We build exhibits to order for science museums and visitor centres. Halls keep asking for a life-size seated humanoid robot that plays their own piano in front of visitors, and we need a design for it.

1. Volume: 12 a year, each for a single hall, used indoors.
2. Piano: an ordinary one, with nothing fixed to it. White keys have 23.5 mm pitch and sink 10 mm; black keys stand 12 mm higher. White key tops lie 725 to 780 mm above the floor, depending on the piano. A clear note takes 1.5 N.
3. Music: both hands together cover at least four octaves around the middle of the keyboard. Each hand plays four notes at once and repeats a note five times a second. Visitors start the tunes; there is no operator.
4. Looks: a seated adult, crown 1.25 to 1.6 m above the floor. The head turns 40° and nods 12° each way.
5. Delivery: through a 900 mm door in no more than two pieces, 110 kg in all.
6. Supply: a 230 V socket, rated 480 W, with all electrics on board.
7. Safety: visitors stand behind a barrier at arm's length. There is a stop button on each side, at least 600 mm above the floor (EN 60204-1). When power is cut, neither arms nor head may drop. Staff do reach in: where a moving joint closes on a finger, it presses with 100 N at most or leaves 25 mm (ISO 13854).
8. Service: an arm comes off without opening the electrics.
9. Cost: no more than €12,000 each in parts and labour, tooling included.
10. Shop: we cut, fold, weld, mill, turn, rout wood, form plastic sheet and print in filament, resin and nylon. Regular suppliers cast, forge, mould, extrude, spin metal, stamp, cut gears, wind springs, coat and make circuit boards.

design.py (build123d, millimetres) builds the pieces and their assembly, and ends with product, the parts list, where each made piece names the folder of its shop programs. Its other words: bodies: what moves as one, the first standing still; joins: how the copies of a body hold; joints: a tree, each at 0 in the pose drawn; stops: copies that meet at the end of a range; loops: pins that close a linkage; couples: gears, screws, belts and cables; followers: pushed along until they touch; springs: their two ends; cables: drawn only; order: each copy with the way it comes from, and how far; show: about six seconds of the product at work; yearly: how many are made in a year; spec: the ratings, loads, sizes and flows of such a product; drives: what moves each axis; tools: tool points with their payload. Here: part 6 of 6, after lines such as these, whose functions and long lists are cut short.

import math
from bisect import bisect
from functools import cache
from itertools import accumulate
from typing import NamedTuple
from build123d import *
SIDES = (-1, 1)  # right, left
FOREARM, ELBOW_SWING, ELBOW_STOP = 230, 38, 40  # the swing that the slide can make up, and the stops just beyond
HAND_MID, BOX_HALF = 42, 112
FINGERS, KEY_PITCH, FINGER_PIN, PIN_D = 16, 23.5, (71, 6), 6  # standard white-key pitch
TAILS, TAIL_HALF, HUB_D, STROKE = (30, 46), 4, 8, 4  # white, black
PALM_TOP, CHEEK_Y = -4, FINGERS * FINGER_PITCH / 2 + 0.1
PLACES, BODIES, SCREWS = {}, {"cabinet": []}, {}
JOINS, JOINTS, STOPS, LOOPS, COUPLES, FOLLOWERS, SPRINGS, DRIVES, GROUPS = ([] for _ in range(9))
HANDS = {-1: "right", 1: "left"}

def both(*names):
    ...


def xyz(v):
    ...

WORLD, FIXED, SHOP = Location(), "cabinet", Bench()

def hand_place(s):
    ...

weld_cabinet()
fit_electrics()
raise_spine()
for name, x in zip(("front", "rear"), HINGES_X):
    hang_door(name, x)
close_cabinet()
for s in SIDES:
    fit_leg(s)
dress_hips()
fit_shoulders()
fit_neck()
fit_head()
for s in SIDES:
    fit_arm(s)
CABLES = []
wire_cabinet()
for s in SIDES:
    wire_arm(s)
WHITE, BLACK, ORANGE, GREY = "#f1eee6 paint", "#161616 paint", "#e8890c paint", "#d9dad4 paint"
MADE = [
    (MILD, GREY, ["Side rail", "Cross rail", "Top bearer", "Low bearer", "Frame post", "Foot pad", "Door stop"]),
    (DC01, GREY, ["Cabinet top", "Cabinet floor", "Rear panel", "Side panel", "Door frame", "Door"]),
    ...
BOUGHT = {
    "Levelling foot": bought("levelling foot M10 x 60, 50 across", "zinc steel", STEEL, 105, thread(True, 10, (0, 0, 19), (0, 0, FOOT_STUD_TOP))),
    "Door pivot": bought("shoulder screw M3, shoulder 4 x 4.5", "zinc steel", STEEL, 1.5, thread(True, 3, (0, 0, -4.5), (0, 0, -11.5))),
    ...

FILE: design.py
STANDARD = {"Nut M10": "ISO4032 M10", "Earth nut": "ISO4032 M4", "Thin nut M4": "ISO4035 M4", "Thin nut M12x1": "ISO4035 M12x1", "Thin nut M14x1": "ISO4035 M14x1",
            "Washer M4": "ISO7089 M4", "Washer M10": "ISO7089 M10", "Washer M3": "ISO7089 M3", "Washer M5": "ISO7089 M5", "Locknut M3": "ISO10511 M3", "Locknut M4": "ISO10511 M4", "Earth stud": "STUD M4x10", "Stop pin": "ISO2338 6x35",
            "Main earth stud": "STUD M4x16", "Tilt stop pin": "ISO2338 6x40", "Dowel": "ISO2338 5x12",
            **{f"Bearing {n} {ring} ring": f"BEARING {n}" for n in (626, 6901, 6902) for ring in ("inner", "outer")}}


def strike(keys, depth):
    return {f"{HANDS[s]} key {k}": depth for s, chord in zip(SIDES, keys) for k in chord}


def reach(right, left):
    """The slide makes up what the forearm's swing takes back."""
    return {f"{side} {axis}": value for side, swing in zip(HANDS.values(), (right, left))
            for axis, value in (("elbow", swing), ("shoulder", round(FOREARM * (1 - math.cos(math.radians(swing))), 1)))}


def bar(right, left, pan, tilt, *chords):
    moves = [{"move": {**reach(right, left), "neck pan": pan, "neck tilt": tilt}, "seconds": 1}]
    return moves + [{"move": strike(keys, depth), "seconds": 0.15} for keys in chords for depth in (STROKE, 0)]


product = {
    "name": "Seated piano-playing humanoid robot",
    "yearly": 12,
    "pieces": {**{name: {"folder": name.lower().replace(" ", "_"), "material": material, "finish": finish, **({"inside": BLACK} if name in both("Chest shell") else {})}
                  for material, finish, names in MADE for name in names},
               **BOUGHT, **{name: {"bought": size} for name, size in STANDARD.items()}, **SCREWS},
    "bodies": BODIES,
    "joins": JOINS,
    "joints": JOINTS,
    "stops": STOPS,
    "loops": LOOPS,
    "couples": COUPLES,
    "followers": FOLLOWERS,
    "springs": SPRINGS,
    "drives": DRIVES,
    "tools": [{"on": f"Hand plate-{k + 1}", "at": xyz(hand_place(s) * Pos(FINGER_PIN[0], -s * HAND_MID, PALM_TOP)), "payload_kg": 0.3} for k, s in enumerate(SIDES)],
    # Rails, each with its source:
    #   230 V, 4 A: mains inlet with fuse and switch, breaker, power supply; its earth goes to the stud in the rear panel,
    #   and from there a lead to the power supply's PE terminal, and to a stud on each door, on the side panel and on the electrical panel.
    #   24 V, 20 A: power supply to the terminal block; it feeds the fan (0.1 A), the safety relay and the controller (0.5 A, with the radio receiver).
    #   The controller puts off any move or chord that would take the whole 24 V load past 17 A, which is 453 W at the socket.
    #   24 V switched, 20 A: either stop button drops the safety relay, and that the contactor, until the reset button is pressed;
    #   it feeds all drivers, the converter, and each hand through a 7.5 A fuse on the controller. A hand strikes only while its arm stands.
    #   7.4 V, 8 A: converter, through a 1.5 A resettable fuse on the controller to each neck servo (3 A stalled). 5 V, 1 A: regulator on the controller, for its logic.
    # Cores that run together are drawn as one cable, without lugs and the ties inside the cabinet and trunk
    # Leads are threaded by their ferruled ends, which go into keyed screw-terminal plugs at the boards and drivers. Each arm unplugs at its shoulder, the tilt servo in the head,
    # and the whole figure under its base plate, on 52 poles of the trunk's plug. The arms' cables are drag-chain cable.
    # Loads, each with its driver and cable:
    #   shoulder stepper with encoder (3 A, set to 1.5 A): stepper driver, 6 mm cable out of the spine's side; home switch: controller input, 3 mm cable.
    #   elbow motor with absolute encoder (5 A at 10 N m, held to 1 A): servo driver, 5 mm cable on 8 poles of the arm's plug.
    #   drivers: step, direction and alarm to the controller, the servo drivers also RS-485 for position and enable, 4 mm cables.
    #   solenoids (1.2 A each for the 40 ms of a strike, then held at 0.4 A; five at a time, 6.5 A a hand): hand board, with a 1.1 A resettable fuse and two 1 mm leads each;
    #   hand board: controller, 6 mm cable (2 x 0.75 mm2 and a twisted pair for RS-485) on 4 poles of the arm's plug and through the elbow shaft.
    #   neck servos: controller, 3 mm cables, that for the tilt through the neck shaft. Start and next buttons: controller inputs, two leads each.
    #   radio receiver: controller, 4 mm cable with 24 V and its contact, which the board joins to the start input.
    #   stop buttons: safety relay, 5 mm cables, in series; reset button: safety relay, two leads. USB socket: controller, its own lead. No joint has a brake.
    "cables": CABLES,
    "order": GROUPS + SHOP.steps,
    "show": [*bar(-ELBOW_SWING, 12, -30, 12, ((3, 7, 11), (5, 13)), ((4, 9, 13), (1, 9))), *bar(-8, ELBOW_SWING, 30, 5, ((1, 5, 10), (7, 15)), ((7, 12, 15), (4, 11))),
             *bar(-20, 20, -10, -12, ((2, 8, 14), (3, 10)), ((6, 11, 16), (6, 14))), *bar(0, 0, 0, 0, ((1, 5, 9, 15), (1, 7, 11, 15)))],
    "spec": {"grams": 85000, "volts": 230, "watts": 480},
}
